Hand-over after the visit to the car-body plant

The customer wants a floor-standing, six-axis heavy payload robot arm for spot welding and for moving panels. People can't hold the guns, and the present arms are too short. We would build 1,500 a year. Aim for a factory cost of 20,000 euros for the arm, without its cabinet.

What they need:
- 240 kg at the tool flange, its centre of mass up to 240 mm ahead of the mounting face and 270 mm off its axis.
- 2.7 m of reach, from the vertical turning axis to the centre of the wrist.
- Speeds from base to tool of 105, 101, 107, 136, 129 and 206 degrees a second.
- Return to a taught point within ±0.1 mm.
- A full turn about the base, and 240° of swing at the elbow.
- The turn about the base must have a hard stop that holds at full speed and full load with the arm stretched out.
- No more than 1,300 kg with all hoses; the plant's hoist sets this. Their lift truck, with forks 100 x 45 mm, must also carry it.

What it must fit:
- Floor plates 950 mm square. Each has eight M24 anchors, in pairs 88 mm apart; the middle of each pair lies on a diagonal, 458 mm from the centre. There are two 20 mm locating pins, at 458 mm on one diagonal.
- Tools with the ISO 9409-1 face: 160 mm circle, eleven M10, 100 mm pilot, 10 mm pin.
- The existing cabinet: 600 V drives, and one motor, one data and one weld cable with rectangular connectors of size 24 B.
- A weld gun that takes four electric leads and four lines for air and water, all brought from the floor.

The hall is at 10 to 45 °C, with weld spatter and water spray, so they ask for IP65.

The designer's answer:

## What the load asks of each axis

The load weighs 240 x 9.81 = 2.35 kN. An adapter puts the tool's face 260 mm from the wrist's centre, so the load's centre lies 500 mm out and 270 mm aside: 568 mm in all.

- Tool axis, A6: 2.35 x 0.27 = 0.64 kN m.
- Wrist axes, A4 and A5: 2.35 x 0.568 = 1.34 kN m each.
- Elbow, A3: 2.35 x (1.2 + 0.568) = 4.2 kN m, and about 1 kN m for the wrist's own 90 kg.
- Shoulder, A2: 2.35 x (2.35 + 0.568) = 6.9 kN m, and about 5 kN m for the links. That is 12 kN m.

The links' masses are estimates until castings are weighed.

## Reach without a linkage

The shoulder stands 350 mm out from the turning axis. The link arm is 1,150 mm long and the forearm 1,200 mm, with a 41 mm drop. The link arm stops 5° above level, so the reach is 350 + 1,150 cos 5° + 1,201 = 2,696 mm.

A parallel rod could drive the forearm from the column and keep 79 kg of motor and reducer off the elbow. But a parallelogram has dead points 180° apart, and the customer wants 240°. The A3 drive therefore sits on the elbow's axis and swings 275°. Its weight costs A2 79 x 9.81 x 1.15 = 0.9 kN m.

## Holding the shoulder up

Without help, A2's motor would have to give 12,000 / (265 x 0.85) = 53 N m, against the 32 N m of the motor that suits A1 and A3. A coil spring is one remedy. To pull 31 kN at a rate of 36 N/mm it must store 13 kJ, which takes about 50 kg of wire.

The spring's guides and housing would come on top. A gas-loaded cylinder does it at about 35 kg complete, with two accumulators. Its bore is 60 mm and its rod 35 mm, which leaves 1,865 mm². At 164 bar that pulls 31 kN, on a lever of 205 mm: 6.3 kN m. Stretched forward, A2 keeps 5.7 of its rated 7 kN m. Reaching back over the base, where the cylinder's lever is shorter, it keeps about 6.7 by estimate. One 5.5 kW motor, with a stronger brake on A2, thus serves all three main axes, which helps the cost.

The pressure peaks at an estimated 238 bar at 55 °C. A bursting disc opens at 330 bar, through a throttle, so the arm loses its support slowly. A2's brake must then hold the whole 12 kN m, or the arm sinks. That takes 12,000 / 265 = 45 N m, more than the brakes of the other two main motors give. So A2's motor has a brake of 60 N m, which holds 15.9 kN m and stays below the reducer's peak of 17. I allow 30 mm of length and 2 kg for it, and it makes this motor dearer than the other two.

## Ratios and precision

An error of 0.1 mm at 2.7 m is 0.002°. I buy cycloidal reducers for all six axes, with bearings that also carry the links.

A1 has a 51:1 hollow reducer behind a 20 to 100 tooth spur pair. The pair's 0.18 mm of backlash is divided by 51, and comes to 0.06 mm at full reach. The motors' speeds give 106, 102 and 108 degrees a second on A1 to A3, and 164, 151 and 235 on A4 to A6.

A2 and A3 have the least in hand: A3 needs 5.2 kN m of its rated 5.6 before the forearm's casting and hoses are counted. For the load alone A5 uses 1.34 of 1.6, and A6 0.64 of 0.95.

## Keeping the wrist light

Three 11 kg motors at the wrist would add 33 x 9.81 x 1.2 = 0.39 kN m to A3. I put them on the forearm's rear face, where they help to balance it, and run three shafts through the forearm. Each is a 40 x 2 mm tube. I estimate that it whirls at 8,000 rpm or more; it runs at 5,300 at most. A solid 20 mm bar would whirl near 3,000.

At the wrist, spur gears, mitre gears and coaxial shafts take the drives on. A6's shafts run 1 to 1 up to its reducer, so no gear in that line bears more than 13 N m. Its motor stands aside and drives by a toothed belt, tensioned by two screws in a hatch cover.

The spur gears are finish-hobbed from tempered 42CrMo4, and only their teeth are induction-hardened. Their loads allow this, and it saves grinding the flanks.

## Iron and aluminium castings

Base, column, link arm and wrist body are sand-cast ductile iron. At 1,500 a year patterns pay, while welding such hollow shapes would take hours each. A2's peak of 17 kN m puts only about 20 MPa on the link arm's waist, so stiffness sets its size.

The forearm and the swing housing are cast A356 in the T6 temper, because iron would weigh 2.6 times as much out there. The 14 kN m peak puts about 30 MPa on the forearm's tube. The reducers' screws go two diameters deep or more into the aluminium.

Cores leave the hollows; draft is 1 to 2.5° and seats have 3 mm of stock. The base has two fork tunnels, 124 x 66 mm. Plates and the connection box are laser-cut, shafts and most of the cylinder's parts turned.

## A full turn, and then a stop

A fixed lug allows less than one turn. Here a lug on the column drags a sliding finger, which adds 47 mm each way and gives ±181°.

At 105°/s the stretched arm holds 5.5 kJ with the load at the flange, and 6.2 kJ with its centre as far out as the brief puts it. Rubber alone would throw that back. At each end of the track a 32 x 3 mm steel tube, 81 mm long, folds instead. It bears the drive's own 44 kN elastically: 44,000 / 234 mm² at its cross hole is 188 MPa. I estimate that it folds at about 110 kN. That is 400 MPa on its full 273 mm², so it counts on tube hardened by cold drawing. Over 59 mm the tube takes 110 x 0.059 = 6.5 kJ and friction about 0.8, so 7.3 kJ by estimate. The tube is then renewed; the zeroing gauge sits elsewhere, so A1 keeps its zero.

The stop must hold even if the brakes fail. A tube of 62 mm would fold by 45 mm and take only 5.6 kJ with friction, 0.6 too little; this one takes the whole 6.2 kJ with 18% to spare. Its length comes off the finger's free way: 66 mm of that would give ±185°, which a full turn doesn't need. The finger thus ends 106 mm from the middle, where the lug still bears on it 12 mm from its tip. Much further out they would slip past each other. But the motor's rotor and A1's gear wheel, by their sizes, hold about 1 kJ more.

## Cables, hoses and the data line

Cables outside the column would wind up in a full turn. They rise through A1's bore: a 50 mm conduit and a 70 mm hose take 120 of 126 mm.

The conduit holds power and resolver cables. The hose holds the gun's eight lines; over the forearm a spring in a tube draws back 300 mm of it. Both have 35 mm of slack with the link arm level.

Sent raw, six resolvers and their winding sensors would need 24 pairs in the data cable, so a converter board sits in the sealed box behind the base. Air and water enter by couplings in the base's side and stay out of that box.

## Building and servicing it

The column takes its reducer and notched ring, and goes onto the base. The link arm follows with the counterbalance already pinned to it. The forearm is built with most of the wrist in place; then come swing housing, tool flange, hoses and box.

Each axis has a gauge cartridge for zeroing. The wrist draws off forward, since its shafts slide out of their keyed ends.

## Check against the brief

- Load: met by calculation on A4 to A6: A6 needs 0.64 of 0.95 kN m, A4 and A5 1.34, plus at most 90 x 9.81 x 0.26 = 0.23 for their own parts, of 1.6. At full stretch A2 and A3 have only a few per cent in hand, on estimated masses, so they aren't shown. Forearm casting, hoses and the cylinder's weaker pull at 10 °C must be added; a reducer past its rating must be larger. To be tested.
- Reach: 2,696 mm. That is 2.7 m as rounded, and 4 mm short to the millimetre.
- Speeds: met without load by the motors' top speeds and the ratios. To lift the full load at full stretch this fast, A2 and A3 must each give about 10 kW for a moment, and A4 and A5 about 3 kW each. At 85% efficiency that asks about 12 kW of the main motors, over twice their 5.5 kW, and about 3.6 kW of the wrist's, well over their 2.8 kW. The motors' torque curves must allow it, or stronger motors are needed; to be tested.
- ±0.1 mm: to be tested.
- Full turn and elbow: met, with 362° and 275°.
- Hard stop: not shown. Even without the brakes it takes 7.3 kJ, if the tube folds at the load reckoned, but arm, rotor and wheel bring about 7.2. The tube needs a thicker wall, and lug and finger, reckoned for the 135 kN that fold the present tube, must then bear more; to be tested.
- Mass: about 1,148 kg by estimate, which is below the limit of 1,300; to be weighed.
- Lift truck: met; tunnels of 124 x 66 mm take forks of 100 x 45.
- Floor plate: met; the feet span about 804 mm of 950, and the holes match. But the connection box overhangs the plate's rear edge by about 110 mm and its connectors by about 180, and the customer must confirm that this space, and room for their cables, is free.
- Tool face: met on the flange, with its circle, pilot, pin and eleven M10. The adapter repeats all but the threads, so the tool's screws must be 20 mm longer; the customer has yet to be asked.
- Cabinet and gun lines: met, with 600 V motors, three 24 B connectors, four leads and four hoses.
- 10 to 45 °C: the cylinder is reckoned to 55 °C; the rest is to be tested.
- IP65: to be tested. It doesn't cover weld spatter, for which hose and bellows need a proven grade or a cover.
- Cost: not costed; to be priced against the 20,000 euros before release. The shared motor, sand castings and unground gears serve it.

Weak spots that stay open: A5's low buffers suit an overrun at teaching speed. After a hit at full speed the wrist must be inspected and A5 zeroed again, so A5 needs buffers that can take one. When the arm is folded, the flange can reach the column and the hose holder the forearm, so the controller's limits must keep them apart.

design.py (build123d, millimetres) builds the pieces and their assembly, and ends with product, the parts list, where each made piece names the folder of its shop programs. Its other words: bodies: what moves as one, the first standing still; joins: how the copies of a body hold; joints: a tree, each at 0 in the pose drawn; loops: pins that close a linkage; couples: gears, screws, belts and cables; followers: pushed along until they touch; springs: their two ends; cables: drawn only; order: each copy with the way it comes from, and how far; show: about six seconds of the product at work; stands: false if it is held, hung or bolted down; mounted: what a wall, door or bench holds; pushed: stays until it is moved on; yearly: how many are made in a year; spec: the ratings, loads, sizes and flows of such a product; drives: what moves each axis; tools: tool points with their payload. Part 1 of 6:

FILE: design.py
"""Six-axis heavy payload arm: 240 kg at 2.7 m, folded, with a spot-welding dress pack."""

import math
from collections import namedtuple
from functools import cache

from build123d import *


# ---------------------------------------------------------------- kinds of feature
# A plane's z points out of the metal, toward the tool.
# Holes: depth at full size; pitch if tapped; head: (diameter, depth) of a counterbore.
Holes = namedtuple("Holes", "plane points d depth pitch blind reamed head", defaults=(0, False, False, None))
# A faced ring with bores (diameter, depth) sunk in it. floor: the diameter to which the last floor is faced, None if that bore runs through; rough: how high metal stands above the plane;
# cone: the rise of a lead-in for a seal at the mouth of the last bore.
Seat = namedtuple("Seat", "plane face bores floor rough cone", defaults=((), None, 5, 0))
# A milled flat: its outline, and how high metal stands above it.
Pad = namedtuple("Pad", "plane outline rough", defaults=(5,))
# A turned piece along z from 0: (diameter, z at which it ends) outside and inside; threads: (male, diameter, pitch, from, to); leads: cones that ease a seal on, as (diameter, z, rise).
Round = namedtuple("Round", "outside inside threads leads", defaults=((), (), ()))
# A keyway on the +x side, from one round end to the other.
Keyway = namedtuple("Keyway", "shaft width start end")
Gear = namedtuple("Gear", "module teeth start end")
# A strip bent along its middle line (x, z); holes: (leg, along, across, diameter); windows: (leg, along, across, length, width).
Strip = namedtuple("Strip", "line width thickness radius holes windows", defaults=((),))
Bolts = namedtuple("Bolts", "size circle angles")
Reducer = namedtuple("Reducer", "name ratio carrier body flange length nose flange_from flange_to case_bolts carrier_bolts shaft hollow cranks")
Motor = namedtuple("Motor", "name square length plate pilot bolts shaft shaft_length key plug hand")


def spaced(count, first=0.0):
    return tuple(first + 360 * k / count for k in range(count))


def polar(radius, angle):
    return radius * math.cos(math.radians(angle)), radius * math.sin(math.radians(angle))


def circle_of(bolts):
    return [polar(bolts.circle / 2, angle) for angle in bolts.angles]


def rectangle(length, width, corner=0, u=0, v=0):
    return [(u + a * length / 2, v + b * width / 2, corner) for a, b in ((-1, -1), (1, -1), (1, 1), (-1, 1))]


def grooved(land, *grooves):
    """The steps of a land with these grooves (floor, start, width) in it."""
    return [step for floor, start, width in grooves for step in ((land, start), (floor, start + width))]


def pair(distance, u=0, v=0):
    return [(u, v - distance / 2), (u, v + distance / 2)]


def facing(origin, normal, x_dir=None):
    """The plane at origin that looks along normal; its x is the piece's x, or its y on end faces."""
    return Plane(origin, x_dir or ((0, 1, 0) if abs(normal[0]) > 0.7 and not normal[1] else (1, 0, 0)), normal)


def radial(plane, radius, angle, z):
    """The plane that touches a cylinder about the given plane's z."""
    return Plane(plane.from_local_coords((*polar(radius, angle), z)), plane.z_dir, plane.from_local_coords((*polar(1, angle), 0)) - plane.origin)


UP, DOWN, LEFT, RIGHT, FRONT, REAR = (0, 0, 1), (0, 0, -1), (0, 1, 0), (0, -1, 0), (1, 0, 0), (-1, 0, 0)
PITCH = {4: 0.7, 5: 0.8, 6: 1, 8: 1.25, 10: 1.5, 12: 1.75, 16: 2}  # ISO 261 coarse
CLEAR = {4: 4.5, 5: 5.5, 6: 6.6, 8: 9, 10: 11, 12: 13.5, 16: 17.5}  # ISO 273 medium
HEAD = {4: 7, 5: 8.5, 6: 10, 8: 13, 10: 16, 12: 18, 16: 24}  # ISO 4762
SOCKET = {4: 3, 5: 4, 6: 5, 8: 6, 10: 8, 12: 10, 16: 14}  # ISO 4762
WASHER, CAP_WASHER, NUT = (12, 6.4, 1.6), (16, 8.4, 1.6), (8, 13, 6.8)  # ISO 7089 M6 and M8, ISO 4032 M8
KEYS = {4: (4, 2.5, 1.8), 6: (6, 3.5, 2.8), 8: (7, 4, 3.3), 10: (8, 5, 3.3), 14: (9, 5.5, 3.8)}  # DIN 6885, by width: height, depth in the shaft, depth in the hub
KEY_LENGTH = {4: 18, 6: 14, 8: 25}
DRILL_POINT = 140
LEAD_IN, EDGE = 1, 0.5  # chamfers of bored seats and of turned edges
SEAL_LEAD, WIDEST_GROOVE = 20, 6.3  # the angle of a cone for a seal; a wider recess has chamfered edges
PLAY, GRIP, SHRINK = 0.04, 0.02, 0.06  # off a shaft that slides, onto one that is pressed, and off the bore of a wheel that goes on hot
DIAMOND_PLAY, DIAMOND_LAND, DIAMOND_ANGLE = 0.05, 2, 30  # off a diamond pin's head; its two lands lie across the line to the round pin or pilot, and take up the scatter along that line
K5, SQUEEZE = 0.01, 1.4  # onto a ball bearing's seat; of a rubber ring, on its diameter
STOCK = 3  # left on castings for machining
DRAFT = 2


def tapped(plane, points, size, depth, blind=True):
    return Holes(plane, points, size, depth, PITCH[size], blind)


def clearance(plane, points, size, depth, head=None):
    return Holes(plane, points, CLEAR[size], depth, head=head)


# ---------------------------------------------------------------- axes and pose
SHOULDER_OUT, SHOULDER_UP = 350, 675
LINK_LENGTH, ARM_LENGTH, ARM_DROP, FLANGE_OUT = 1150, 1200, 41, 240
POSE = {"A1": 3, "A2": -138, "A3": 154, "A4": 0, "A5": -105, "A6": 0}  # as the controller reads them
RANGE = {"A1": (-181, 181), "A2": (-140, -5), "A3": (-120, 155), "A4": (-350, 350), "A5": (-122.5, 122.5), "A6": (-350, 350)}
COLUMN = Rot(0, 0, -POSE["A1"])
LINK = COLUMN * Pos(SHOULDER_OUT, 0, SHOULDER_UP) * Rot(0, POSE["A2"], 0)
ARM = LINK * Pos(LINK_LENGTH, 0, 0) * Rot(0, POSE["A3"], 0)
WRIST = ARM * Pos(ARM_LENGTH, 0, -ARM_DROP)
SWING = WRIST * Rot(0, POSE["A5"], 0)

# ---------------------------------------------------------------- bought drives: sizes after the makers' catalogues
MAIN_MOTOR = Motor("AC servomotor 5.5 kW 600 V 32 Nm 4500 rpm with 24 V brake, resolver and shaft seal, 26 kg", 190, 290, 16, 180, Bolts(12, 215, spaced(4, 45)), 32, 58, 10, 40, -1)
SHOULDER_MOTOR = MAIN_MOTOR._replace(name="AC servomotor 5.5 kW 600 V 32 Nm 4500 rpm with 24 V brake of 60 Nm, resolver and shaft seal, 28 kg", length=320)  # for A2: its brake holds the arm without the counterbalance
WRIST_MOTOR = Motor("AC servomotor 2.8 kW 600 V 10 Nm 6000 rpm with 24 V brake and resolver, 11 kg", 126, 230, 12, 110, Bolts(8, 145, spaced(4, 45)), 19, 45, 6, 23, 1)
MOTOR_SHOULDER = 5  # of a motor's shaft, ahead of its flange
RESOLVER_PLUG, PLUGS = 23, {23: (1, 48), 40: (1.5, 76)}  # by the size of its thread: a plug's pitch and length
A2_CARRIER_ANGLES = tuple(side + 12 * k for side in spaced(4) for k in range(-2, 3))
A4_CARRIER_ANGLES = tuple(side + 16 * k for side in spaced(4) for k in range(-1, 2))  # where a straight driver passes the wrist's knuckle
A5_CARRIER_ANGLES = tuple(side + 22 * k for side in (90, 270) for k in range(-2, 3))
# All six run in oil. A1, A2 and A3 have a room each, with a plug to fill it and one to drain it; the wrist is one room, with two plugs in each of its three housings.
# The bearings in oil are open. The A4 case's flange, the cartridges' flanges and the screws that reach into oil are laid in sealant.
R1 = Reducer("hollow cycloidal reducer 5000 Nm 51:1 with centre gear, 98 kg", 51, 350, 390, 462, 152, 10, 107, 127, Bolts(16, 440, spaced(18, 10)), Bolts(16, 300, spaced(24)), 164, 144, 3)
R2 = Reducer("cycloidal reducer 7000 Nm 265:1, 88 kg", 265, 290, 324, 392, 145, 22, 38, 68, Bolts(16, 360, spaced(24, 7.5)), Bolts(16, 256, A2_CARRIER_ANGLES), 48, 0, 3)
R3 = Reducer("cycloidal reducer 5600 Nm 250:1, 53 kg", 250, 232, 262, 326, 130, 8, 22, 48, Bolts(12, 298, spaced(24, 7.5)), Bolts(16, 190, spaced(18)), 48, 0, 3)
R4 = Reducer("hollow cycloidal reducer 1600 Nm 71:1, 19 kg", 71, 160, 186, 238, 106, 6, 38, 68, Bolts(10, 219, spaced(16, 11.25)), Bolts(10, 142, A4_CARRIER_ANGLES), 56, 33, 3)
R5 = Reducer("cycloidal reducer 1600 Nm 77:1, 15 kg", 77, 160, 186, 232, 80, 6, 35, 57, Bolts(8, 212, spaced(16, 11.25)), Bolts(12, 104, A5_CARRIER_ANGLES), 36, 0, 2)
R6 = Reducer("cycloidal reducer 1000 Nm 153:1, 10 kg", 153, 140, 164, 204, 74, 5, 28, 46, Bolts(8, 184, spaced(16, 11.25)), Bolts(8, 120, spaced(12, 15)), 20, 0, 2)
# Each reducer's place: z runs from its carrier's face into the unit.
BASE_TOP, A2_CARRIER, A3_CARRIER, A4_CARRIER, A5_CARRIER, A6_CARRIER = 228, 8, -160, -262, 50, 218
AT_R1 = facing((0, 0, BASE_TOP), UP)
AT_R2 = facing((0, A2_CARRIER, 0), RIGHT)
AT_R3 = facing((0, A3_CARRIER, 0), LEFT)
AT_R4 = facing((A4_CARRIER, 0, 0), REAR)
AT_R5 = facing((0, A5_CARRIER, 0), LEFT)
AT_R6 = facing((A6_CARRIER, 0, 0), REAR)
PILOT_DEPTH = 6.3  # a motor's pilot is 4 long, and squeezes an O-ring of 3 where it closes an oil room
PILOT_PLAY, MOTOR_PLAY = 0.2, 0.1  # onto the seats of the large reducers, which their screws hold by friction, and onto those of the motors; the two seats that set the A1 mesh have none
OIL_RINGS = {R1: (384, 200), R2: (318, 100), R3: (0, 150), R4: (0, 70), R5: (180, 78), R6: (158, 60)}  # bores of the O-rings of 4 on a reducer's case and in its carrier's face
OIL_WAY, A3_SEAL, A3_OIL_RECESS = 6, (R3.shaft, 62, 8), (132, 3)  # through the carriers; on the A3 input; in the A3 carrier's face, under its plugs
A5_PILOT, A5_DOWEL = 76, (10, 20)  # the A5 carrier's ten M12 hold 4300 N m by friction; its pilot centres it, and a diamond pin sets its angle
A5_DOWEL_ANGLE = 22
A5_DOWEL_AT = polar(R5.carrier_bolts.circle / 2, A5_DOWEL_ANGLE)
RING_GROOVE, RING_LEVEL = (3, 5.4), 14  # depth and width; from the case's flange
ONE = [(0, 0)]
# Zeroing: each axis has a cartridge, screwed home on a machined seat of one link, and a notch on the next. Its feeler pin stands 1 clear, and drops into the notch when a gauge presses it at the angle in ZEROS
ZEROS, FEELERS, FEELER_GAP, FEELER_WAY, NOTCH_SIZE = {"A1": -20, "A2": -120, "A3": 110}, (16, 70), 1, 6, (8, 10)  # the wrist's are at 0; a short and a long pin
SHORT_REACH, LONG_REACH = (pin + FEELER_GAP for pin in FEELERS)  # from a cartridge's seat to its notch
NOTCH_PIN = Round([(NOTCH_SIZE[0] + 2 * GRIP, NOTCH_SIZE[1])])
A2_FEELER, A3_FEELER, A4_FEELER, A5_FEELER, A6_FEELER = (80, -43), (25, -163), -277, -106, 207  # the angle above x and the y of the first two; the x of the others
NOTCHES = {R2: (R2.flange / 2, A2_FEELER[0] + ZEROS["A2"], A2_CARRIER - A2_FEELER[1]), R4: (R4.body / 2, 90, A4_CARRIER - A4_FEELER), R6: (R6.body / 2, 0, A6_CARRIER - A6_FEELER)}  # in the reducers' cases: radius, angle, z


def motor_seat(plane, motor, through, depth, play=MOTOR_PLAY):
    return Seat(plane, 0, [(motor.pilot + play, PILOT_DEPTH), (through, depth)])


def motor_holes(plane, motor, wall=0):
    """Through a wall, or blind."""
    return tapped(plane, circle_of(motor.bolts), motor.bolts.size, wall or 20, not wall)


def plug_hole(plane, depth):
    """For a DIN 906 oil plug, M16 x 1.5."""
    return Holes(plane, ONE, 16, depth, 1.5)


def gauge_hole(plane, depth):
    """For a zeroing cartridge, through the metal."""
    return tapped(plane, ONE, 10, depth, blind=False)


def gauge_seat(hole, start, end, half):
    """The flat on which a cartridge's hexagon stops, along its plane's x; an end mill's side cuts it."""
    return Pad(hole.plane, rectangle(end - start, 2 * half, 0, (start + end) / 2), 20)


def notch_hole(plane, blind=True):
    """For a notch pin, whose top lies in the plane."""
    return Holes(plane, ONE, *NOTCH_SIZE, blind=blind, reamed=True)


# ---------------------------------------------------------------- base
FOOT_REACH, FOOT_WIDTH, FOOT_HEIGHT, FOOT_CORNER, RIM_ROUND = 500, 163, 26, 22, 5
BASE_SIDE, BASE_WALL, BASE_ROOF = 380, 14, 192
FOOT_EDGE = FOOT_WIDTH / math.sqrt(2)  # x less y along a foot's edge
SOLE = [(418, 0, 640), (231 + FOOT_EDGE, 231, 60), *((*polar(math.hypot(FOOT_REACH, FOOT_WIDTH / 2), 45 + side * math.degrees(math.atan2(FOOT_WIDTH / 2, FOOT_REACH))), FOOT_CORNER) for side in (-1, 1)),
        (BASE_SIDE + 1.5 - FOOT_EDGE, BASE_SIDE + 1.5, 40)]  # a quarter: the rim blends into each foot
BASE_CONE = [(20, 368, 484), (100, 306, 460), (178, 255, 437)]  # z, half length, half width
BASE_CROWN = (212, 214, 228)
BASE_ROOM, BASE_VAULT = [(-40, 386, 486), (20, 348, 466), (100, 287, 443), (162, 243, 420)], (BASE_ROOF, 205, 236)
BASE_BOSS = 392
TUNNEL_IN, TUNNEL_OUT, TUNNEL_FLOOR, TUNNEL_ROOF, TUNNEL_CORNER = 234, 358, 100, 166, 14  # for a lift truck's forks
NICHE = [(204, -66, 15), (440, -150), (440, 150), (204, 66, 15)]
TOWER_HALF, TOWER_TOP, TOWER_STEP, STEP_WIDTH, TOWER_REAR, TOWER_LEAN = 198, 318, 220, 356, -400, 11
TOWER_FRONT = [(-298, 40, 60), (-262, 130, 60), (-216, TOWER_HALF, 8)]  # half of its front at the top: two wings follow the stop lug's circle
TOWER_WINDOW = [(-135, 56, 20), (135, 56, 20), (135, 204, 20), (-135, 204, 20)]
TOWER_ROOM, TOWER_ROOM_HALF = [(-370, 22, 12), (-160, 22), (-252, 162, 20), (-256, 204, 20), (-340, 204, 20)], 172  # it hollows the tower's foot and flanks behind the rear wall
BOX = Pos(TOWER_REAR, 0, 0) * Rot(0, TOWER_LEAN, 0) * Rot(0, 0, 180)  # x rearward, z up the tower's rear face
ANCHOR_REACH, ANCHOR_SPAN = 458, 88
ANCHORS = [polar(math.hypot(ANCHOR_REACH, ANCHOR_SPAN / 2), angle + side * math.degrees(math.atan2(ANCHOR_SPAN / 2, ANCHOR_REACH))) for angle in spaced(4, 45) for side in (-1, 1)]
# The A1 stop: the lug drags the finger along its track onto a buffer, which caps a steel tube. The tube bears the drive's 44 kN elastically; an overrun folds it at 110 kN.
# With the shoe's friction that takes 7.3 kJ in 59 mm, or 12.5 degrees, without the brakes: the stretched arm at full speed has 6.2 at most. Tube and buffer are then renewed
STOP_X, STOP_TRAVEL, STOP_CRUSH, TRACK_FLOOR, GATE_FLOOR, TRACK_WIDTH, SHOE_LENGTH = -308, 47, 59, 230, 252, 44, 76
CRUSH_TUBE, CRUSH_X, CRUSH_SCREW, STOP_BUFFER = (32, 3, 81), -303, 9, (5, 8)  # the screw's distance from the tube's far end; the buffer's head and stem
STOP_END, CRUSH_Z = STOP_TRAVEL + SHOE_LENGTH / 2 + STOP_BUFFER[0] + CRUSH_TUBE[2], GATE_FLOOR + CRUSH_TUBE[0] / 2
CRUSH_HOLE = clearance(facing((CRUSH_TUBE[0] / 2, 0, CRUSH_SCREW), FRONT), ONE, 6, CRUSH_TUBE[0])  # it also starts the first fold
STOP_LEDGE, LEDGE_TOP = rectangle(60, 330, 8, -276), GATE_FLOOR - 2  # the track's front wall, under the lug
STOP_TRACK = Pad(facing((STOP_X, 0, TRACK_FLOOR), UP), rectangle(TRACK_WIDTH, SHOE_LENGTH + 2 * (STOP_TRAVEL + STOP_CRUSH + 4), 10.5), TOWER_TOP - TRACK_FLOOR)
STOP_POCKET = Pad(facing((CRUSH_X, 0, GATE_FLOOR), UP), rectangle(TRACK_WIDTH + 2 * (CRUSH_X - STOP_X), 2 * STOP_END, 10.5), TOWER_TOP + STOCK - GATE_FLOOR)
STOP_GATE = Pad(facing((STOP_X + 40, 0, GATE_FLOOR), UP), rectangle(44, 2 * (STOP_TRAVEL + STOP_CRUSH + 21), 10.5), TOWER_TOP + STOCK - GATE_FLOOR)
BASE_CRUSH_HOLES = tapped(STOP_POCKET.plane, pair(2 * (STOP_END - CRUSH_SCREW)), 6, 15)
TOWER_PAD = Pad(facing((STOP_X, 0, TOWER_TOP), UP), rectangle(74, 2 * TOWER_HALF + 24, 10.5))
STOP_COVER, STOP_COVER_THICKNESS, STOP_COVER_SCREWS = rectangle(64, 2 * TOWER_HALF - 2, 6, 2), 8, pair(STOP_END + TOWER_HALF - 3)
# The A1 cartridge is screwed into a horn of the base itself, so the stop is renewed without touching the zero
GAUGE_ANGLE, GAUGE_LEVEL, NOTCH_RADIUS, HORN_SIZE, HORN_TOP = 145, 342, 242, (22, 28), 351
BASE_GAUGE = gauge_hole(radial(Plane.XY, NOTCH_RADIUS + LONG_REACH, GAUGE_ANGLE, GAUGE_LEVEL), HORN_SIZE[0] - STOCK)
BASE_GAUGE_SEAT, HORN = gauge_seat(BASE_GAUGE, -12, 11, 26), rectangle(*HORN_SIZE, 4, NOTCH_RADIUS + LONG_REACH + STOCK + 1 - HORN_SIZE[0] / 2)
BOX_LOW, BOX_HIGH, BOX_WIDTH = 14, 322, 344
CABLE_TUBE_SEAT = 142
BASE_SEAT = Seat(AT_R1.offset(6), BASE_BOSS + 8, [(R1.carrier + PILOT_PLAY, 6), (CABLE_TUBE_SEAT, BASE_TOP + 6 - BASE_ROOF)], cone=1.2)
BASE_DRAIN = plug_hole(facing((*polar(86, 135), BASE_ROOF), DOWN), BASE_TOP - BASE_ROOF)._replace(head=(26, 2))  # spot-faced for its sealing ring
BASE_ANCHOR_HOLES = Holes(facing((0, 0, FOOT_HEIGHT), UP), ANCHORS, 26, FOOT_HEIGHT, head=(46, 2))  # for M24 anchors
BASE_PIN_HOLES = Holes(facing((0, 0, 0), DOWN), [polar(ANCHOR_REACH, 45), polar(ANCHOR_REACH, 225)], 20, FOOT_HEIGHT, reamed=True)
BASE_CARRIER_HOLES = clearance(facing((0, 0, BASE_ROOF), DOWN), circle_of(R1.carrier_bolts), 16, BASE_TOP - BASE_ROOF, (28, 2))
BASE_COVER_HOLES = tapped(TOWER_PAD.plane, STOP_COVER_SCREWS, 10, 20)
GLAND_PLATE, GLAND_SHEET = rectangle(BOX_WIDTH, BOX_HIGH - BOX_LOW, 0, 0, (BOX_LOW + BOX_HIGH) / 2), 3  # the box's back, over the tower's window
GLAND_SCREWS, GLANDS, GROMMET_WALL = [(u, v) for u, v, _ in rectangle(296, 150, 0, 0, 135)], [(40, 125), (-70, 140)], 6  # for the motors' conduit and the tool's
BASE_GLAND_HOLES = tapped(Plane(BOX * Plane.YZ.location), GLAND_SCREWS, 6, 15)
PORT_LEVEL, PORT_WALL, DRAIN_HOSE, HOSE_TAILS = 55, 18, 18, {12: 8, 16: 11, 18: 13}  # by a hose's outside: the tail that fits its bore
PORT_FACE = facing((0, BASE_SIDE - PORT_LEVEL * math.tan(math.radians(DRAFT)), PORT_LEVEL), (0, *polar(1, DRAFT)))  # the fittings stand square to the wall's draft
BASE_PORTS = [Holes(PORT_FACE, [(x, 0)], 22, PORT_WALL, 1.5) for x in range(-20, 131, 50)]  # water out and back, and air out and back for the tool
BASE_OUTLET = Holes(PORT_FACE, [(-140, 0)], 16, PORT_WALL, 1.5)  # the A1 oil drain: apart from them, and shut by a screw cap that no hose coupling fits

# ---------------------------------------------------------------- connection box: the hood, its back and two frames are welded tight; a cover on a foam gasket closes each side
BOX_SHEET, BOX_TOP_DEPTH, BOX_BOTTOM_DEPTH, BOX_FRAME_SIZE, PANEL_SHEET, BOX_GASKET = 2, 132, 190, (14, 6), 4, 2.5  # a frame's width and thickness; washers stop the gasket's squeeze
BOX_SCREWS = [(10, BOX_HIGH - 10), (10, BOX_LOW + 10), (114, BOX_HIGH - 10), (168, BOX_LOW + 10)]
BOX_LINE = [(0, BOX_HIGH + BOX_SHEET / 2), (BOX_TOP_DEPTH, BOX_HIGH + BOX_SHEET / 2), (BOX_BOTTOM_DEPTH, BOX_LOW - BOX_SHEET / 2), (0, BOX_LOW - BOX_SHEET / 2)]
BOX_SLANT = math.atan2(BOX_BOTTOM_DEPTH - BOX_TOP_DEPTH, BOX_HIGH - BOX_LOW + BOX_SHEET)
CONNECTORS, CONNECTOR_WINDOW, CONNECTOR_HOLES, CONNECTOR_FLANGE, EARTH_STUD = [(48, 92), (185, 92), (48, -92)], (35, 112), (32, 130), 8, (230, -120)  # down the panel, across; Han 24 B cut-out
ACCESS_HOLE, ACCESS = 12, [((BOX_LINE[1][1] - z) / math.cos(BOX_SLANT), y) for y, z in GLAND_SCREWS]  # for a key, to the screws that hold the box
BOARD, BOARD_THICKNESS, BOARD_AT, BOARD_HOLES = (100, 150), 1.6, (78, 125), [(u, v) for u in (-44, 44) for v in (-69, 69)]  # on the far cover
BOARD_CORNER, BUS_SOCKET, RESOLVER_SOCKETS = 3, (30, -55), [(-30, 22 * k - 55) for k in range(6)]
STANDOFF, CLINCH_NUT = (7.1, 4, 14), (5.4, 0.9, 7.9, 2)  # self-clinching: shank, thread and length; shank and body, each with its length
HOOD = Strip(BOX_LINE, BOX_WIDTH, BOX_SHEET, 2,
             [(1, s + u, y + v, CLINCH_NUT[0]) for s, y in CONNECTORS for u, v, _ in rectangle(*CONNECTOR_HOLES)] + [(1, *EARTH_STUD, CLEAR[8])] + [(1, *place, ACCESS_HOLE) for place in ACCESS],
             [(1, s, y, *CONNECTOR_WINDOW) for s, y in CONNECTORS])


def box_outline(inset, back, corner, back_corner):
    """The box from the side, this far inside the hood's middle line."""
    low, high = BOX_LINE[2][1] + inset, BOX_LINE[1][1] - inset
    rear = lambda z: BOX_TOP_DEPTH + (BOX_LINE[1][1] - z) * math.tan(BOX_SLANT) - inset / math.cos(BOX_SLANT)
    return [(back, low, back_corner), (rear(low), low, corner), (rear(high), high, corner), (back, high, back_corner)]


BOX_PANEL, BOX_FRAME = box_outline(-BOX_SHEET / 2, 0, HOOD.radius + BOX_SHEET, 2), box_outline(BOX_SHEET / 2, GLAND_SHEET, HOOD.radius, 0)
BOX_OPENING = box_outline(BOX_SHEET / 2 + BOX_FRAME_SIZE[0], GLAND_SHEET + BOX_FRAME_SIZE[0], 32, 32)

# ---------------------------------------------------------------- notched ring and A1 stop
DRUM_RADIUS, RING_BOTTOM, RING_TEETH, RING_NOTCH_TOP, RING_TOP, RING_SKIRT, NOTCH_WIDTH = 240, 244, 275, 310, 355, 206, 40  # cast apart from the column, so the reducer's flange lies between them
RING_SEAT = Seat(facing((0, 0, RING_TOP - 0.5), UP), 2 * DRUM_RADIUS + 8, [(R1.flange + 2, R1.flange_to - R1.flange_from - 0.5), (R1.body + 2 * PILOT_PLAY, 43)])
RING_HOLES = clearance(facing((0, 0, BASE_TOP + R1.flange_from), UP), circle_of(R1.case_bolts), 16, BASE_TOP + R1.flange_from - RING_TEETH)
RING_NOTCH = notch_hole(radial(Plane.XY, NOTCH_RADIUS, GAUGE_ANGLE + ZEROS["A1"], GAUGE_LEVEL), blind=False)
RING_DOWEL, RING_DOWELS = (10, 60), [polar(R1.case_bolts.circle / 2, angle) for angle in (0, 180)]  # a round and a diamond pin: through the reducer's flange, they tie the ring and its notch to the column
RING_DOWEL_HOLES = Holes(facing((0, 0, BASE_TOP + R1.flange_from), UP), RING_DOWELS, RING_DOWEL[0], BASE_TOP + R1.flange_from - RING_NOTCH_TOP, reamed=True)
LUG_THICKNESS, LUG_REACH, LUG_NOSE, LUG_ANGLES = 20, 282, 52, (-30, -10, 10, 30)  # lug and finger stay elastic under the 135 kN with which they fold a crush tube
STOP_LUG = [(*polar(207.5, -37), 3), (*polar(243, -37), 10), (*polar(247, -18), 60), (244, -LUG_NOSE / 2, 10), (LUG_REACH, -LUG_NOSE / 2, 6), (LUG_REACH, LUG_NOSE / 2, 6),
            (244, LUG_NOSE / 2, 10), (*polar(247, 18), 60), (*polar(243, 37), 10), (*polar(207.5, 37), 3), (*polar(217.5, 17.5), 185), (*polar(217.5, -17.5), 185)]
LUG_HOLES = clearance(facing((0, 0, LUG_THICKNESS), UP), [polar(R1.case_bolts.circle / 2, angle) for angle in LUG_ANGLES], 16, LUG_THICKNESS)
FINGER_HEIGHT, FINGER_STEP, FINGER_HALF, FINGER_REACH, SHOE_HALF = TOWER_TOP - TRACK_FLOOR - 0.4, GATE_FLOOR - TRACK_FLOOR + 1, 15, 57, TRACK_WIDTH / 2 - 0.15
FINGER_SHOE = rectangle(2 * SHOE_HALF, SHOE_LENGTH, 4)
STOP_FINGER = [*FINGER_SHOE[:2], (SHOE_HALF, -FINGER_HALF, 11), (FINGER_REACH, -FINGER_HALF, 5), (FINGER_REACH, FINGER_HALF, 5), (SHOE_HALF, FINGER_HALF, 11), *FINGER_SHOE[2:]]
CABLE_TUBE, CABLE_TUBE_FOOT = Round([(CABLE_TUBE_SEAT + 4 * GRIP, 14), (137, 18), (CABLE_TUBE_SEAT + 4 * GRIP, 32), (148, 38), (140, 262)], [(130, 262)], leads=[(140, 262, 3.5)]), 196

# ---------------------------------------------------------------- column
DRUM = [(0, RING_TOP - STOCK), (DRUM_RADIUS, RING_TOP - STOCK), (DRUM_RADIUS, 412, 22), (160, 436, 200), (90, 444, 30), (0, 444)]
GEAR_ROOM = [(0, 330), (R1.body / 2 - STOCK, 330), (R1.body / 2 - STOCK, 396, 10), (162, 410, 10), (100, 412), (0, 412)]
BARREL_RADIUS, BARREL_FACE, BARREL_END, BARREL_ROUND, MOTOR_WALL = 208, -10, 130, 34, 44
NECK = [(78, 400), (232, 384), (659, 572, BARREL_RADIUS), (372, 1003, BARREL_RADIUS), (78, 735, 150)]
WELL_POCKET, WELL_POCKET_FLOOR = [(140, 444, 30), (262, 441, 20), (330, 472, 10), (225, 535, 150), (134, 670, 6)], 14
BRACKET_POCKET = (36, rectangle(48, 72, 22, 173), 26, 78)  # the well's core hollows the barrel under the stop's wedge: at this angle, with this outline, between these y
MOTOR_WELL = [(136, 440, 34), (262, 436, 80), (604, 574, 166), (366, 945, 166), (120, 715, 110)]  # open toward the left
OUTRIGGER = [  # x, right, left, bottom, top, corner
    (-450, -162, -120, 560, 690, 14), (-350, -150, -114, 478, 691, 14), (-235, -136, -104, 398, 692, 14), (-100, -119, -87, 392, 712, 14),
    (20, -110, -78, 392, 750, 14), (85, -106, -72, 392, 800, 14), (138, -104, -66, 392, 832, 14)]
CROSS_WALL = [(96, 400), (132, 400), (132, 820, 10), (96, 794, 10)]
PIVOT, PIVOT_BOSS, PIVOT_FACE, PIVOT_BACK, PIVOT_PIN = (-440, 625), 140, -198, -112, 45
EAR, EAR_SIDES = [(175, 770), (225, 902), (104, 903, 36), (110, 770)], (-6, 22)
BUFFER_SIZE, BUFFER_RADIUS, BUFFER_Y = (40, 30), 228, -85  # diameter and height; where the A2 buffers stand
HUB_LUG_ANGLE, HUB_LUG_HALF, HUB_LUG_REACH, OVERRUN = 132, 26, 244, 1.5  # the link arm's lug meets a buffer this many degrees past the range
BRACKET = [(-40, 0), (24, 0, 4), (14, -56, 60), (-92, -118), (-130, -70)]  # behind a buffer's seat
# The rear stop's bracket, section by section along y: beside the lug's way it grows a haunch, and runs on as a wedge across the barrel. A2's peak torque puts 100 to 200 MPa on its root
BRACKET_SECTIONS = [(BUFFER_Y - 22, BRACKET), (BUFFER_Y + 29, BRACKET), (0, [(-34, 48), *BRACKET[1:]]), (94, [(-46, 30), (-14, -4, 4), (-36, -56, 60), (-102, -103), BRACKET[-1]])]
A1_PINION, A1_WHEEL = Gear(3, 20, 38, 62), Gear(3, 100, 154, 174)
A1_MOTOR_ANGLE, A1_PAD, MOTOR_PAD_SIDE = 140, 448, 204
A1_MOTOR = Plane((*polar(A1_PINION.module * (A1_PINION.teeth + A1_WHEEL.teeth) / 2, A1_MOTOR_ANGLE), A1_PAD), (*polar(1, A1_MOTOR_ANGLE), 0), UP)
A2_MOTOR = facing((SHOULDER_OUT, MOTOR_WALL, SHOULDER_UP), LEFT)
COLUMN_MOTOR_PAD = Pad(A1_MOTOR, rectangle(MOTOR_PAD_SIDE + 4, MOTOR_PAD_SIDE + 4, 10.5))
BRACKET_ANGLE = 244
COLUMN_HOSE_PAD = radial(Plane.XY, DRUM_RADIUS + 2, BRACKET_ANGLE, 368)
COLUMN_CLAMP_PAD = facing((-42, -DRUM_RADIUS - 2, 380), RIGHT, UP)
COLUMN_DATUM = Pad(facing((-147, 244, 420), LEFT), rectangle(70, 80, 10.5))  # the column lies on this flat to be bored
COLUMN_FOOT = Seat(facing((0, 0, RING_TOP), DOWN), 2 * DRUM_RADIUS + 8, [(R1.body, 27)])
COLUMN_SEAL = Seat(facing((0, 0, 412), DOWN), 0, [(160, 14), (146, 32)])
COLUMN_A2 = Seat(facing((SHOULDER_OUT, BARREL_FACE, SHOULDER_UP), RIGHT), 0, [(R2.carrier, A2_CARRIER - BARREL_FACE)], 62)
COLUMN_A2_MOTOR = motor_seat(A2_MOTOR, MAIN_MOTOR, 70, MOTOR_WALL - A2_CARRIER)._replace(face=288)
COLUMN_A1_MOTOR = motor_seat(A1_MOTOR, MAIN_MOTOR, 74, 68, play=0)
COLUMN_PIVOT = Seat(facing((PIVOT[0], PIVOT_FACE, PIVOT[1]), RIGHT), PIVOT_BOSS, [(PIVOT_PIN, 60)], 0)
COLUMN_RING_HOLES = tapped(COLUMN_FOOT.plane, circle_of(R1.case_bolts), 16, 25)
COLUMN_DOWEL_HOLES = Holes(COLUMN_FOOT.plane, RING_DOWELS, RING_DOWEL[0], RING_NOTCH_TOP + RING_DOWEL[1] - RING_TOP, blind=True, reamed=True)
COLUMN_CARRIER_HOLES = clearance(A2_MOTOR, circle_of(R2.carrier_bolts), 16, MOTOR_WALL - A2_CARRIER)
COLUMN_EAR_HOLE = Holes(facing((142, EAR_SIDES[0], 868), RIGHT), ONE, 20, EAR_SIDES[1] - EAR_SIDES[0])  # for a lifting shackle
COLUMN_HOSE_HOLES = tapped(COLUMN_HOSE_PAD, pair(28), 8, 12)
CLAMP_TAB_REACH = 46
CLAMP_HOLES = [(u, -CLAMP_TAB_REACH) for u in (-12, 12)]  # of a conduit clamp, whose ring lies along x
COLUMN_CLAMP = COLUMN_CLAMP_PAD.location * Pos(CLAMP_TAB_REACH - 12, 0) * Rot(0, 0, -90)
COLUMN_CLAMP_HOLES = tapped(Plane(COLUMN_CLAMP), CLAMP_HOLES, 5, 10)
COLUMN_PLUG = plug_hole(facing((*polar(128, 200), 441), UP), 32)
GAUGE_EAR = facing((SHOULDER_OUT, 0, SHOULDER_UP), RIGHT).rotated((0, -A2_FEELER[0], 0))  # it reaches over the A2 reducer's flange
COLUMN_GAUGE = gauge_hole(radial(GAUGE_EAR, R2.flange / 2 + SHORT_REACH, 0, -A2_FEELER[1]), 16)
COLUMN_GAUGE_SEAT = gauge_seat(COLUMN_GAUGE, -12, 15, 24)

# ---------------------------------------------------------------- link arm: x toward axis 3, z toward its back
LINK_ROWS = [  # x, outer side, inner side, front, back, corner, how far the outer side falls in toward the back
    (-45, -330, -132, -186, 278, 22, 44), (24, -350, -132, -203, 275, 22, 58), (70, -364, -134, -202, 248, 22, 60), (118, -380, -141, -196, 204, 22, 58), (175, -397, -156, -187, 180, 22, 56),
    (260, -416, -180, -172, 160, 24, 50), (400, -434, -210, -152, 141, 24, 30), (580, -440, -228, -136, 127, 24, 14), (740, -434, -238, -131, 123, 24, 8), (870, -416, -238, -136, 129, 24, 6),
    (975, -386, -226, -146, 140, 22, 4), (1065, -340, -200, -159, 156, 20, 0), (1150, -286, -172, -167, 167, 18, 0), (1200, -260, -164, -159, 159, 16, 0),
    (1250, -238, -161, -134, 134, 14, 0), (1290, -222, -160, -91, 91, 12, 0), (1311, -215, -160, -46, 46, 11, 0), (1317, -213, -160, -18, 18, 10, 0)]
LINK_ROOM = [  # walls mostly of 13 to 20
    (-110, -300, -169, -165, 130, 18, 26), (20, -334, -169, -187, 146, 18, 32), (112, -363, -169, -182, 154, 18, 44), (190, -386, -178, -170, 158, 16, 52), (260, -401, -194, -158, 146, 14, 48),
    (400, -416, -224, -138, 127, 14, 28), (580, -420, -241, -123, 114, 14, 12), (740, -416, -251, -118, 110, 14, 6), (870, -400, -251, -122, 115, 14, 5), (975, -369, -240, -120, 116, 14, 3), (1075, -315, -212, -78, 78, 14, 0)]
HUB_FACE, HUB_END, HUB_RADIUS = A2_CARRIER - R2.flange_to, -166, 198
HUB = [(0, -STOCK), (HUB_RADIUS, -STOCK), (HUB_RADIUS - 2, 62, 90), (174, HUB_FACE - HUB_END, 14), (0, HUB_FACE - HUB_END)]
HUB_ROOM = [(0, -STOCK), (R2.body / 2 - STOCK, -STOCK), (R2.body / 2 - STOCK, 26), (R2.body / 2 + 3, 32), (R2.body / 2 + 3, 79, 2), (0, 79)]
DISH_RADIUS, DISH_DEPTH = 155, 9
HEEL, HEEL_PIN, ROD_Y, FORK_HALF, FORK_RADIUS = (28, 218), 35, -228, 30, 82
ARCH = [(-160, -260), (-30, -260), (14, -186, 60), (96, -92, 110), (84, 30, 130), (22, 128, 90), (-34, 182, 50), (-22, 268, 48), (40, 279), (40, 330), (-160, 330)]
ARCH_LIP, ARCH_LIP_SPAN = 14, (-172, 250)  # the round on its outer edge, which fades out at these z
HEAD_FACE, HEAD_RADIUS, HEAD_FLOOR, HEAD_WELL = A3_CARRIER + 6, 166, -186, 122
SCOOP = [(270, -470, -412, 10, 40, 10), (380, -490, -419, -22, 72, 30), (580, -500, -429, -30, 76, 36), (760, -490, -423, -24, 70, 32), (860, -470, -418, 10, 40, 10)]
HOSE_PADS, HOSE_PAD_Y, HOSE_PAD_SIZE = (175, 925), -410, (40, 168)
HEAD_LUG_ANGLE, HEAD_LUG_HALF, HEAD_LUG_RADIUS, HEAD_LUG_Y = 173, 44, 200, -134  # meets the A3 buffers
HEAD_EAR, HEAD_EAR_SIDES = [(1300, -34), (1352, -22, 20), (1352, 22, 20), (1300, 34)], (-204, -178)
HOLDER_SPAN, HOLDER_FOOT, HOLDER_HEIGHT = 140, 12, 62
LINK_HUB = Seat(facing((0, HUB_FACE, 0), LEFT), 2 * HUB_RADIUS + 6, [(R2.body + PILOT_PLAY, 30)])
LINK_HEAD = Seat(facing((LINK_LENGTH, HEAD_FACE, 0), LEFT), 2 * HEAD_RADIUS + 6, [(R3.carrier + PILOT_PLAY, 6)], 0)
LINK_HUB_HOLES = tapped(LINK_HUB.plane, circle_of(R2.case_bolts), 16, 30)
LINK_HEAD_HOLES = clearance(facing((LINK_LENGTH, HEAD_FLOOR, 0), RIGHT), circle_of(R3.carrier_bolts), 16, A3_CARRIER - HEAD_FLOOR, (26, 2))
LINK_HEEL = Seat(facing((HEEL[0], -284, HEEL[1]), RIGHT), 72, [(HEEL_PIN, 120)], 0, 30)
LINK_KNOCK_OUT = Holes(facing((HEEL[0], -138, HEEL[1]), LEFT), ONE, 8, 28)  # for driving the heel pin out
HEEL_PLATE_HOLES, PIVOT_PLATE_HOLES = [polar(26, angle) for angle in spaced(2)], [polar(13, angle) for angle in spaced(3)]
LINK_HEEL_HOLES = tapped(LINK_HEEL.plane, HEEL_PLATE_HOLES, 6, 13)
LINK_EAR_HOLE = Holes(facing((1334, HEAD_EAR_SIDES[0], 0), RIGHT), ONE, 12, HEAD_EAR_SIDES[1] - HEAD_EAR_SIDES[0])
LINK_PLUGS = ([plug_hole(radial(LINK_HUB.plane, HUB_RADIUS - 1, angle, -48), 34) for angle in (187.5, 232.5)]
              + [plug_hole(facing((LINK_LENGTH + x, HEAD_FLOOR, 0), RIGHT), A3_CARRIER - HEAD_FLOOR) for x in (-56, 56)])  # for A2, and for A3
LINK_NOTCH = notch_hole(radial(LINK_HEAD.plane, HEAD_RADIUS, ZEROS["A3"] - A3_FEELER[0], A3_FEELER[1] - HEAD_FACE))
LINK_NOTCH_FLOOR = 12.9  # this hole is reamed down to its floor
LINK_CORE_HOLE = Seat(facing((850, -238, 0), LEFT), 56, [(40, 16)], rough=4)  # for getting the core's sand out; a cap closes it
LINK_HOSE_HOLES = tapped(facing((0, HOSE_PAD_Y, 0), RIGHT), [(x, side * HOLDER_SPAN / 2) for x in HOSE_PADS for side in (-1, 1)], 8, 16)
CABLE_PLATE, CABLE_PLATE_THICKNESS, CABLE_PLATE_CLAMP = [(36, -54, 9), (128, -28, 9), (128, 36, 9), (30, 56, 9)], 6, (104, 56)
LINK_PLATE_HOLES = tapped(facing((0, HUB_END + DISH_DEPTH, 0), RIGHT), [(48, -38), (44, 40)], 6, 18, blind=False)  # their screws go in with sealant

# ---------------------------------------------------------------- forearm: x toward the wrist, from axis 3
ARM_REAR, ARM_END, ARM_RADIUS = -195, 740, 119
ARM_ROWS = [  # x, right, left, bottom, top, corner
    (ARM_REAR - STOCK, -86, 96, -207, 148, 26), (-100, -102, 116, -203, 156, 34), (0, -110, 122, -197, 160, 40), (130, -114, 122, -187, 144, 50), (230, -118, 121, -178, 117, 64),
    (350, -120, 120, -167, 93, 88), (480, -120, 120, -161, 81, 108), (600, -120, 120, -160, 78, 116), (ARM_END + STOCK, -120, 120, -160, 78, 117)]
ARM_ROOM = [
    (-170, -78, 88, -192, 136, 18), (-100, -90, 100, -190, 143, 24), (0, -98, 100, -184, 147, 28), (130, -101, 104, -174, 131, 38), (230, -106, 108, -165, 104, 52),
    (350, -108, 108, -155, 81, 76), (480, -108, 108, -149, 69, 96), (600, -108, 108, -148, 66, 104), (650, -103, 103, -144, 62, 100), (695, -95, 95, -136, 54, 93), (790, -95, 95, -136, 54, 93)]
SHAFT_OFFSET, BELT_OFFSET, TUBE_WAY = 82, 134, 48  # the two outer drive tubes pass the nose's thick wall in ways of this width
WRIST_MOTORS = [facing((ARM_REAR, y, z - ARM_DROP), REAR) for y, z in ((0, SHAFT_OFFSET), (0, -SHAFT_OFFSET), (BELT_OFFSET, -SHAFT_OFFSET))]
BELT_CASE = [(ARM_REAR - STOCK, 20, 208, -208, -22, 26), (-150, 20, 206, -206, -24, 28), (-118, 20, 190, -198, -40, 40), (-98, 20, 112, -194, -104, 40)]
BELT_ROOM, BELT_WINDOW = [(-170, 30, 192, -184, -35, 20), (-150, 30, 192, -184, -37, 20), (-128, 30, 180, -182, -48, 30)], 92
ELBOW_FACE, ELBOW_RADIUS, ELBOW_RIM = A3_CARRIER + R3.flange_to, 166, 38
A3_MOTOR = facing((0, 126, 0), LEFT)
ARM_PADS = [(-168, 175), (236, 160)]  # x and height of the pads for the dress pack
ARM_PAD_SIZE, RAIL_Y, RAIL_BOLT_SPAN = (42, 140), -42, 50
BUFFER_LUG_Y, A3_BUFFER_Y = -174, -153
ARM_ELBOW = Seat(facing((0, ELBOW_FACE, 0), RIGHT), 2 * ELBOW_RADIUS + 4, [(R3.body, ELBOW_RIM)])
ARM_A3_MOTOR = motor_seat(A3_MOTOR, MAIN_MOTOR, 150, 28)
ARM_MOTOR_SEATS = [motor_seat(plane, WRIST_MOTOR, 76, 25) for plane in WRIST_MOTORS[:2]]
ARM_A3_HOLES, ARM_MOTOR_HOLES = motor_holes(A3_MOTOR, MAIN_MOTOR, 28), [motor_holes(plane, WRIST_MOTOR, 25) for plane in WRIST_MOTORS[:2]]
# The A6 motor stands on a slide, which two screws in the belt cover draw outward to tension the belt. Belt and shaft pulley go in through the hatch under that cover, with the stub drawn out
SLIDE, SLIDE_THICKNESS, SLIDE_TRAVEL, SLIDE_SCREWS = rectangle(126, 160, 12), 10, 4, [(u, v) for u, v, _ in rectangle(72, 142)]
SLIDE_SEAT = Seat(facing((0, 0, SLIDE_THICKNESS), UP), 0, [(WRIST_MOTOR.pilot, SLIDE_THICKNESS)], rough=1)
SLIDE_MOTOR_HOLES = motor_holes(SLIDE_SEAT.plane, WRIST_MOTOR, SLIDE_THICKNESS)
SLIDE_DRAW_HOLES = tapped(facing((SLIDE[1][0], 0, SLIDE_THICKNESS / 2), FRONT), [(-38, 0), (38, 0)], 5, 14)
ARM_SLIDE_PAD = Pad(WRIST_MOTORS[2].offset(-SLIDE_THICKNESS), rectangle(160, 220, 10.5, 10, 0), SLIDE_THICKNESS + 4)
ARM_SLIDE_HOLES = tapped(ARM_SLIDE_PAD.plane, SLIDE_SCREWS, 6, 18)

STUB_SEAT, STUB_FLANGE, STUB_SCREWS = 24, (64, 34, 6), [polar(24, angle) for angle in spaced(2)]  # the flange's diameter, width over its flats and thickness
ARM_STUB = Seat(facing((ARM_REAR, 0, -ARM_DROP), REAR), 0, [(STUB_SEAT, 26)])
ARM_STUB_HOLES = tapped(ARM_STUB.plane, STUB_SCREWS, 6, 16)
ARM_NOSE = Seat(facing((ARM_END, 0, -ARM_DROP), FRONT), 2 * ARM_RADIUS + 8)
ARM_ELBOW_HOLES = tapped(ARM_ELBOW.plane, circle_of(R3.case_bolts), 12, 27)
ARM_NOSE_HOLES = tapped(ARM_NOSE.plane, circle_of(R4.case_bolts), 10, 33)
NOSE_DOWEL, NOSE_DOWELS = (8, 20), [polar(R4.case_bolts.circle / 2, angle) for angle in (0, 180)]  # a round and a diamond pin
ARM_DOWEL_HOLES = Holes(ARM_NOSE.plane, NOSE_DOWELS, NOSE_DOWEL[0], 12, blind=True, reamed=True)
ARM_TOP_PADS = [Pad(facing((x, -12, top), UP), rectangle(ARM_PAD_SIZE[0] + 8, ARM_PAD_SIZE[1] + 22, 10.5)) for x, top in ARM_PADS]
ARM_PAD_HOLES = [tapped(facing((x, RAIL_Y, top), UP), pair(RAIL_BOLT_SPAN), 8, 18) for x, top in ARM_PADS]
ARM_REAR_PAD = Pad(facing((ARM_REAR, 60, -30), REAR), rectangle(320, 430, 10.5))
HATCH, HATCH_SIZE, HATCH_DEPTH = facing((-149, 204, -118), LEFT), (40, 96), 32  # in the belt case's side
ARM_DATUM, ARM_HATCH = Pad(HATCH, rectangle(104, 196, 10.5, -7)), Pad(HATCH.offset(-HATCH_DEPTH), rectangle(*HATCH_SIZE, 10.5), HATCH_DEPTH)  # the forearm lies on this flat to be bored
HATCH_BOSS, BELT_COVER, BELT_GASKET, HATCH_SCREWS = rectangle(82, 168, 14, -6), rectangle(86, 160, 10, -8), rectangle(70, 160, 10), [(u, v) for u, v, _ in rectangle(52, 132, 0, -1.5)]
ARM_HATCH_HOLES = tapped(HATCH, HATCH_SCREWS, 6, 15)
DRAW_SCREWS = [(ARM_REAR + SLIDE_THICKNESS / 2 - HATCH.origin.X, HATCH.origin.Z - WRIST_MOTORS[2].origin.Z + u) for u, _ in SLIDE_DRAW_HOLES.points]
# Cushioned clips carry the motors' cables from the conduit's end to their plugs: on the rail, three pads on top, the rear face and the belt cover
CLIP_WIDTH, CLIP_TAB, CLIP_Y, COVER_CLIP = 15, 4, 38, (10, 0)
ARM_CLIP_PAD = Pad(facing((30, CLIP_Y, 165), UP), rectangle(40, 56, 10.5))
ARM_CLIP_HOLES = [tapped(plane, ONE, 6, 14) for plane in (facing((ARM_PADS[1][0], CLIP_Y, ARM_PADS[1][1]), UP), ARM_CLIP_PAD.plane, facing((ARM_PADS[0][0], CLIP_Y, ARM_PADS[0][1]), UP), facing((ARM_REAR, 72, 76), REAR, UP))]
ARM_MOTOR_PAD = Pad(A3_MOTOR, rectangle(MOTOR_PAD_SIDE + 4, MOTOR_PAD_SIDE + 4, 10.5))
ARM_GAUGE = tapped(radial(facing((0, A3_FEELER[1], 0), RIGHT), HEAD_RADIUS + LONG_REACH, A3_FEELER[0], 0), ONE, 10, 14)
ARM_FEELER_WAY, ARM_GAUGE_SEAT = Holes(ARM_GAUGE.plane, ONE, FEELER_WAY, LONG_REACH - 4), gauge_seat(ARM_GAUGE, -12, 14, 50)
ARM_GAUGE_FLAT, GAUGE_FLAT = Plane(ARM_GAUGE.plane.origin, ARM_GAUGE.plane.z_dir.cross(Vector(LEFT)), ARM_GAUGE.plane.z_dir), 44  # on the buffers' lug
ARM_BELT_PORT = plug_hole(facing((-145, 56, -205), DOWN), 17)  # for seeing the belt and plucking it to measure its tension

# ---------------------------------------------------------------- wrist: x toward the flange, from the wrist's centre
CASE_REAR, CASE_FRONT, CASE_FLOOR, PINION_ROOM = ARM_END - ARM_LENGTH, A4_CARRIER - R4.flange_to, -422, 49
CASE_LENGTH = CASE_FRONT - CASE_REAR
PINIONS, BEARING_GAP = pair(2 * SHAFT_OFFSET), 12  # between the two bearings of a pinion
INPUT_HOUSING = Round([(2 * ARM_RADIUS, CASE_LENGTH)], [(0, CASE_FLOOR - CASE_REAR - 8), (50, CASE_FLOOR - CASE_REAR), (R4.body, CASE_LENGTH)])
MIDDLE_BEARING, PINION_SEAL, MIDDLE_SEAL, INNER_SEAL, SWING_SEAL = (30, 47, 9), (25, 42, 7), (30, 40, 7), (15, 21, 3), (70, 90, 10)  # shaft, bore, width
HOUSING_BACK, HOUSING_FRONT = facing((0, 0, 0), DOWN), facing((0, 0, CASE_LENGTH), UP)
HOUSING_SEATS = [Seat(facing((0, y, 0), DOWN), 0, [(42 - GRIP, 24 + BEARING_GAP), (36, CASE_FLOOR - CASE_REAR)]) for _, y in PINIONS] + [Seat(HOUSING_BACK, 0, [(MIDDLE_BEARING[1] - GRIP, 12), (MIDDLE_SEAL[1], CASE_FLOOR - CASE_REAR - 8)])]
HOUSING_POCKETS = [Seat(facing((0, y, CASE_LENGTH), UP), 0, [(PINION_ROOM, CASE_FRONT - CASE_FLOOR)], 0) for _, y in PINIONS]
HOUSING_HOLES = clearance(HOUSING_FRONT, circle_of(R4.case_bolts), 10, CASE_LENGTH)
HOUSING_DOWEL_HOLES = Holes(HOUSING_BACK, NOSE_DOWELS, NOSE_DOWEL[0], 12, blind=True, reamed=True)
HOUSING_PLUGS = [plug_hole(radial(Plane.XY, ARM_RADIUS, angle, 62), 26) for angle in (45, 315)]
NECK_FLANGE, NECK_FLANGE_FACE = 172, -242
NECK_LEFT = 46
NECK_ROWS = [(-250, -55, 55, -55, 55, 53), (-205, -56, 54, -54, 54, 48), (-160, -58, 49, -52, 52, 36), (-115, -59, NECK_LEFT, -48, 48, 26), (-60, -59, NECK_LEFT, -48, 48, 22), (-20, -59, NECK_LEFT, -48, 48, 22)]
KNUCKLE_RADIUS, KNUCKLE_RIGHT = 63, -62
CARTRIDGE_BOLTS, CARTRIDGE_SPIGOT, CARTRIDGE_BODY = Bolts(5, 56, spaced(4, 45)), 45, SWING_SEAL[0]
CLOSURE_CAP = (75, 10)
BEVEL_ROOM, NECK_BORE, FRONT_BEARING_X, REAR_BEARING_X = 73, 40, -65, -250  # both large mitre gears turn in bored rooms, 2.2 clear of their tips
BEVEL_CORE = BEVEL_ROOM - 2 * STOCK
BODY_REAR = Seat(facing((A4_CARRIER - 4, 0, 0), REAR), NECK_FLANGE + 4, [(R4.carrier, 4), (MIDDLE_BEARING[1] - K5, REAR_BEARING_X - A4_CARRIER + 4)], NECK_BORE - 2)
BODY_LEFT = Seat(AT_R5, 2 * KNUCKLE_RADIUS + 2, [(A5_PILOT, 6), (BEVEL_ROOM, 33)])
BODY_RIGHT = Seat(facing((0, KNUCKLE_RIGHT, 0), RIGHT), 2 * KNUCKLE_RADIUS + 2, [(CARTRIDGE_SPIGOT, 34)])
BODY_FRONT = Seat(facing((KNUCKLE_RADIUS, 0, 0), FRONT), 0, [(CLOSURE_CAP[0], 22), (BEVEL_ROOM, 95)])
BODY_BEARING = Seat(facing((FRONT_BEARING_X, 0, 0), FRONT), 0, [(MIDDLE_BEARING[1] - K5, MIDDLE_BEARING[2])], NECK_BORE - 2, 0.5)
BODY_FLANGE_HOLES = clearance(facing((NECK_FLANGE_FACE, 0, 0), FRONT), circle_of(R4.carrier_bolts), 10, NECK_FLANGE_FACE - A4_CARRIER)
SEAT_CUTTER, SEAT_INNER = (125, 8), 58  # a side and face cutter reaches behind the flange to this radius, and mills a seat for each three screw heads
SCREW_SEATS = [polar(SEAT_INNER + SEAT_CUTTER[0] / 2, side + turn) for side in spaced(4) for turn in (-12.5, 12.5)]
BODY_CARRIER_HOLES = tapped(AT_R5, circle_of(R5.carrier_bolts), R5.carrier_bolts.size, 21)
BODY_DOWEL_HOLES = Holes(AT_R5, [A5_DOWEL_AT], A5_DOWEL[0], A5_DOWEL[1] / 2, blind=True, reamed=True)
BODY_PLUGS = [plug_hole(facing((-175, -5, side * 53), (0, 0, side)), 21) for side in (1, -1)]
# A5 has a low buffer on each side of the neck. Just past the range the swing housing's cone meets it squarely, before the two castings can touch
A5_BUFFER, A5_BUFFER_STUD = (BUFFER_SIZE[0], 10), (6, 8)  # diameter and height; thread and length
A5_BUFFER_SEAT, A5_BUFFER_X, A5_BUFFER_Z = 56, -132, 45  # a spot face, wide enough for the buffer to bulge and the housing's rim to follow it
BODY_BUFFER_SEATS = [Seat(facing((A5_BUFFER_X, 0, side * A5_BUFFER_Z), (0, 0, side)), A5_BUFFER_SEAT, rough=8) for side in (1, -1)]
BODY_BUFFER_HOLES = [tapped(seat.plane, ONE, A5_BUFFER_STUD[0], A5_BUFFER_STUD[1] + 1.5) for seat in BODY_BUFFER_SEATS]
BODY_GAUGE = gauge_hole(facing((A4_FEELER, 0, -R4.body / 2 - SHORT_REACH), DOWN), 16)
BODY_GAUGE_SEAT = gauge_seat(BODY_GAUGE, -11, 20, 22)
